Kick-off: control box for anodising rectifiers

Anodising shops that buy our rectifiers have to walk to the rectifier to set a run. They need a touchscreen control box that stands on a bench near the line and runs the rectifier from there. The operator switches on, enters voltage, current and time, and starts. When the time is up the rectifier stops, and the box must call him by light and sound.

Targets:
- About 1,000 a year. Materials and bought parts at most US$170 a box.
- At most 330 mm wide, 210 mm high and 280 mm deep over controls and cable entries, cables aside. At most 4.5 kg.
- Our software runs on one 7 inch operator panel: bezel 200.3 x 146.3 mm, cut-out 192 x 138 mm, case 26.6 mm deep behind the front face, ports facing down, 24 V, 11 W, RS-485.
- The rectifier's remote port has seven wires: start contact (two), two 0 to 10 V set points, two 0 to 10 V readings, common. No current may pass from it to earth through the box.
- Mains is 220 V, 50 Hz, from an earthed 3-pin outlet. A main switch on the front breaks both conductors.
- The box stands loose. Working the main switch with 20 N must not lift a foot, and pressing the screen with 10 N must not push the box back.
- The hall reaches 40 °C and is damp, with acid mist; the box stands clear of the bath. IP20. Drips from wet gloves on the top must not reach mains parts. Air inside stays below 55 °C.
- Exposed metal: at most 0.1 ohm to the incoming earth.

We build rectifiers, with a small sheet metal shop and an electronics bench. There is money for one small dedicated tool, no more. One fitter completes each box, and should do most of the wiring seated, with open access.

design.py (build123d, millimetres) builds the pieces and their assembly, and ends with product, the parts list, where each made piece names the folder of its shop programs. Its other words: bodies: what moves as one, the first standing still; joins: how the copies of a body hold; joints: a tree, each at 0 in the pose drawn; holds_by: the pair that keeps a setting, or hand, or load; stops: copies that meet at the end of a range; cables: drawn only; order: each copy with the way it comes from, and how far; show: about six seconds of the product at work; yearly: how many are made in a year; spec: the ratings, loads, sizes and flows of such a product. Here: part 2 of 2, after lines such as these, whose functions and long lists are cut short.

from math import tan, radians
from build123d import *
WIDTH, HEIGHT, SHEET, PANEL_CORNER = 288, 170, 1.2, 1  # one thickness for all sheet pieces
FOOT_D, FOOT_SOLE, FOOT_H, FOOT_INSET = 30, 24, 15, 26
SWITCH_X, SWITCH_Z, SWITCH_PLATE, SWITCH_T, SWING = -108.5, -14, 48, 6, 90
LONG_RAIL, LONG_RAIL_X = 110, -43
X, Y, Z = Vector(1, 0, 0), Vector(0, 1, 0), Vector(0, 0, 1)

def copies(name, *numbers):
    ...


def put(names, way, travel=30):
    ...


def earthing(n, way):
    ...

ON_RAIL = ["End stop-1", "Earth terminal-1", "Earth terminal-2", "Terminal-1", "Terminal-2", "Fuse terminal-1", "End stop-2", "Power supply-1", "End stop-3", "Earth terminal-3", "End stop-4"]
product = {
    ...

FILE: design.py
    "order": [
        # Tray, hood and panel are each coated once their nuts and studs are in
        {"put": ["Tray-1"]}, put(copies("Panel nut", 3, 4), Y, 8), put(copies("Clinch nut"), Z),
        *[{"put": copies("Clinch nut", *ns), "path": [[way, 0, 0], [0, -20, 0], [0, 0, HEIGHT]]} for ns, way in (((5, 6, 7), 30), ((8, 9, 10), -30))],
        put(copies("Plate standoff"), -Z), put("Earth stud-1", -Y),
        put(copies("Foot") + copies("Foot bush"), -Z), put(copies("Washer"), -Z), put(copies("Foot screw"), -Z),
        put(["Cable gland-1", "Signal socket-1"], Y), put("Socket washer-1", -Y), put(["Gland nut-1", "Socket nut-1"], -Y),
        put("Mains plug-1", Y),  # its cord is fed through the gland, whose cap is then tightened
        put("Washer-11", -Y), *earthing(1, -Y), *earthing(2, -Y),
        {"group": "plate", "steps": [
            {"put": ["Mounting plate-1"]}, put(copies("Clinch nut", 11, 12) + copies("Board standoff"), -Z),
            put("Long rail-1", Z), put(copies("Screw", 7, 8), Z), *[put(c, -X, LONG_RAIL + 10) for c in reversed(ON_RAIL)],
            put("Controller board-1", Z), put(copies("Board screw"), Z), put("Cable tie-1", Z)]},
        put("@plate", Z, HEIGHT), put(copies("Screw", 9, 10, 11, 12), Z), put("Cable tie-2", Z),
        {"group": "panel", "steps": [
            {"put": ["Front panel-1"]}, put("Earth stud-2", Y),
            put("Screen gasket-1", -Y), put(["Touchscreen-1", "Screen overlay-1", "Display-1"], -Y, 40),
            put(copies("Screen clamp", 1, 2), Z), put("Screen clamp-3", -X, 8), put("Screen clamp-4", X), put(copies("Clamp screw"), Y),
            put(["Power plug-1", "Serial plug-1"], -Z), put(copies("Cable tie", 4, 5), Y),
            put("Alarm seal-1", -Y), put(["Legend holder-1", "Legend plate-1"], -Y), put("Alarm seal-2", -Y),
            put(["Buzzer-1", "Alarm LED-1", "Alarm lamp lens-1"], -Y, 50), put("Ring nut-1", Y, 50), put("Washer-12", Y), *earthing(3, Y), *earthing(4, Y),
            put("Switch seal-1", -Y), put(["Switch front-1", "Switch handle-1"], -Y, 50), put("Ring nut-2", Y, 50),
            put("Switch block-1", Y), put("Cable tie-3", Y)]},  # the block gets its four wires before it is clipped on
        {"put": ["@panel"], "path": [[0, 0, 10], [0, -80, 0]]}, put(copies("Panel washer", 3, 4), -Y), put(copies("Panel screw", 3, 4), -Y),
        # The box is wired and tested open
        {"group": "hood", "steps": [
            {"put": ["Hood-1"]}, put(copies("Panel nut", 1, 2), Y), put("Earth stud-3", X), put("Drip strip-1", -Y), put("Washer-13", X), *earthing(5, X)]},
        {"put": ["@hood"], "path": [[0, 3, 0], [0, 0, HEIGHT + 10]]}, put(copies("Panel washer", 1, 2), -Y), put(copies("Panel screw", 1, 2), -Y),
        put(copies("Washer", 5, 6, 7), -X), put(copies("Screw", 1, 2, 3), -X), put(copies("Washer", 8, 9, 10), X), put(copies("Screw", 4, 5, 6), X),
    ],
    "show": [{"move": {"switch": SWING}, "seconds": 1.5}, {"light": True, "seconds": 1}, {"light": False, "seconds": 0.5},
             {"light": True, "seconds": 1}, {"light": False, "seconds": 0.5}, {"move": {"switch": 0}, "seconds": 1.5}],
    "spec": {"volts": 220, "watts": 16, "ip": 20, "size": [WIDTH, None, FOOT_H + HEIGHT], "grams": 4100,
             "loads": [{"joint": "switch", "newtons": 20}, {"on": "Display-1", "newtons": 10, "way": [0, 1, 0]}]},
}
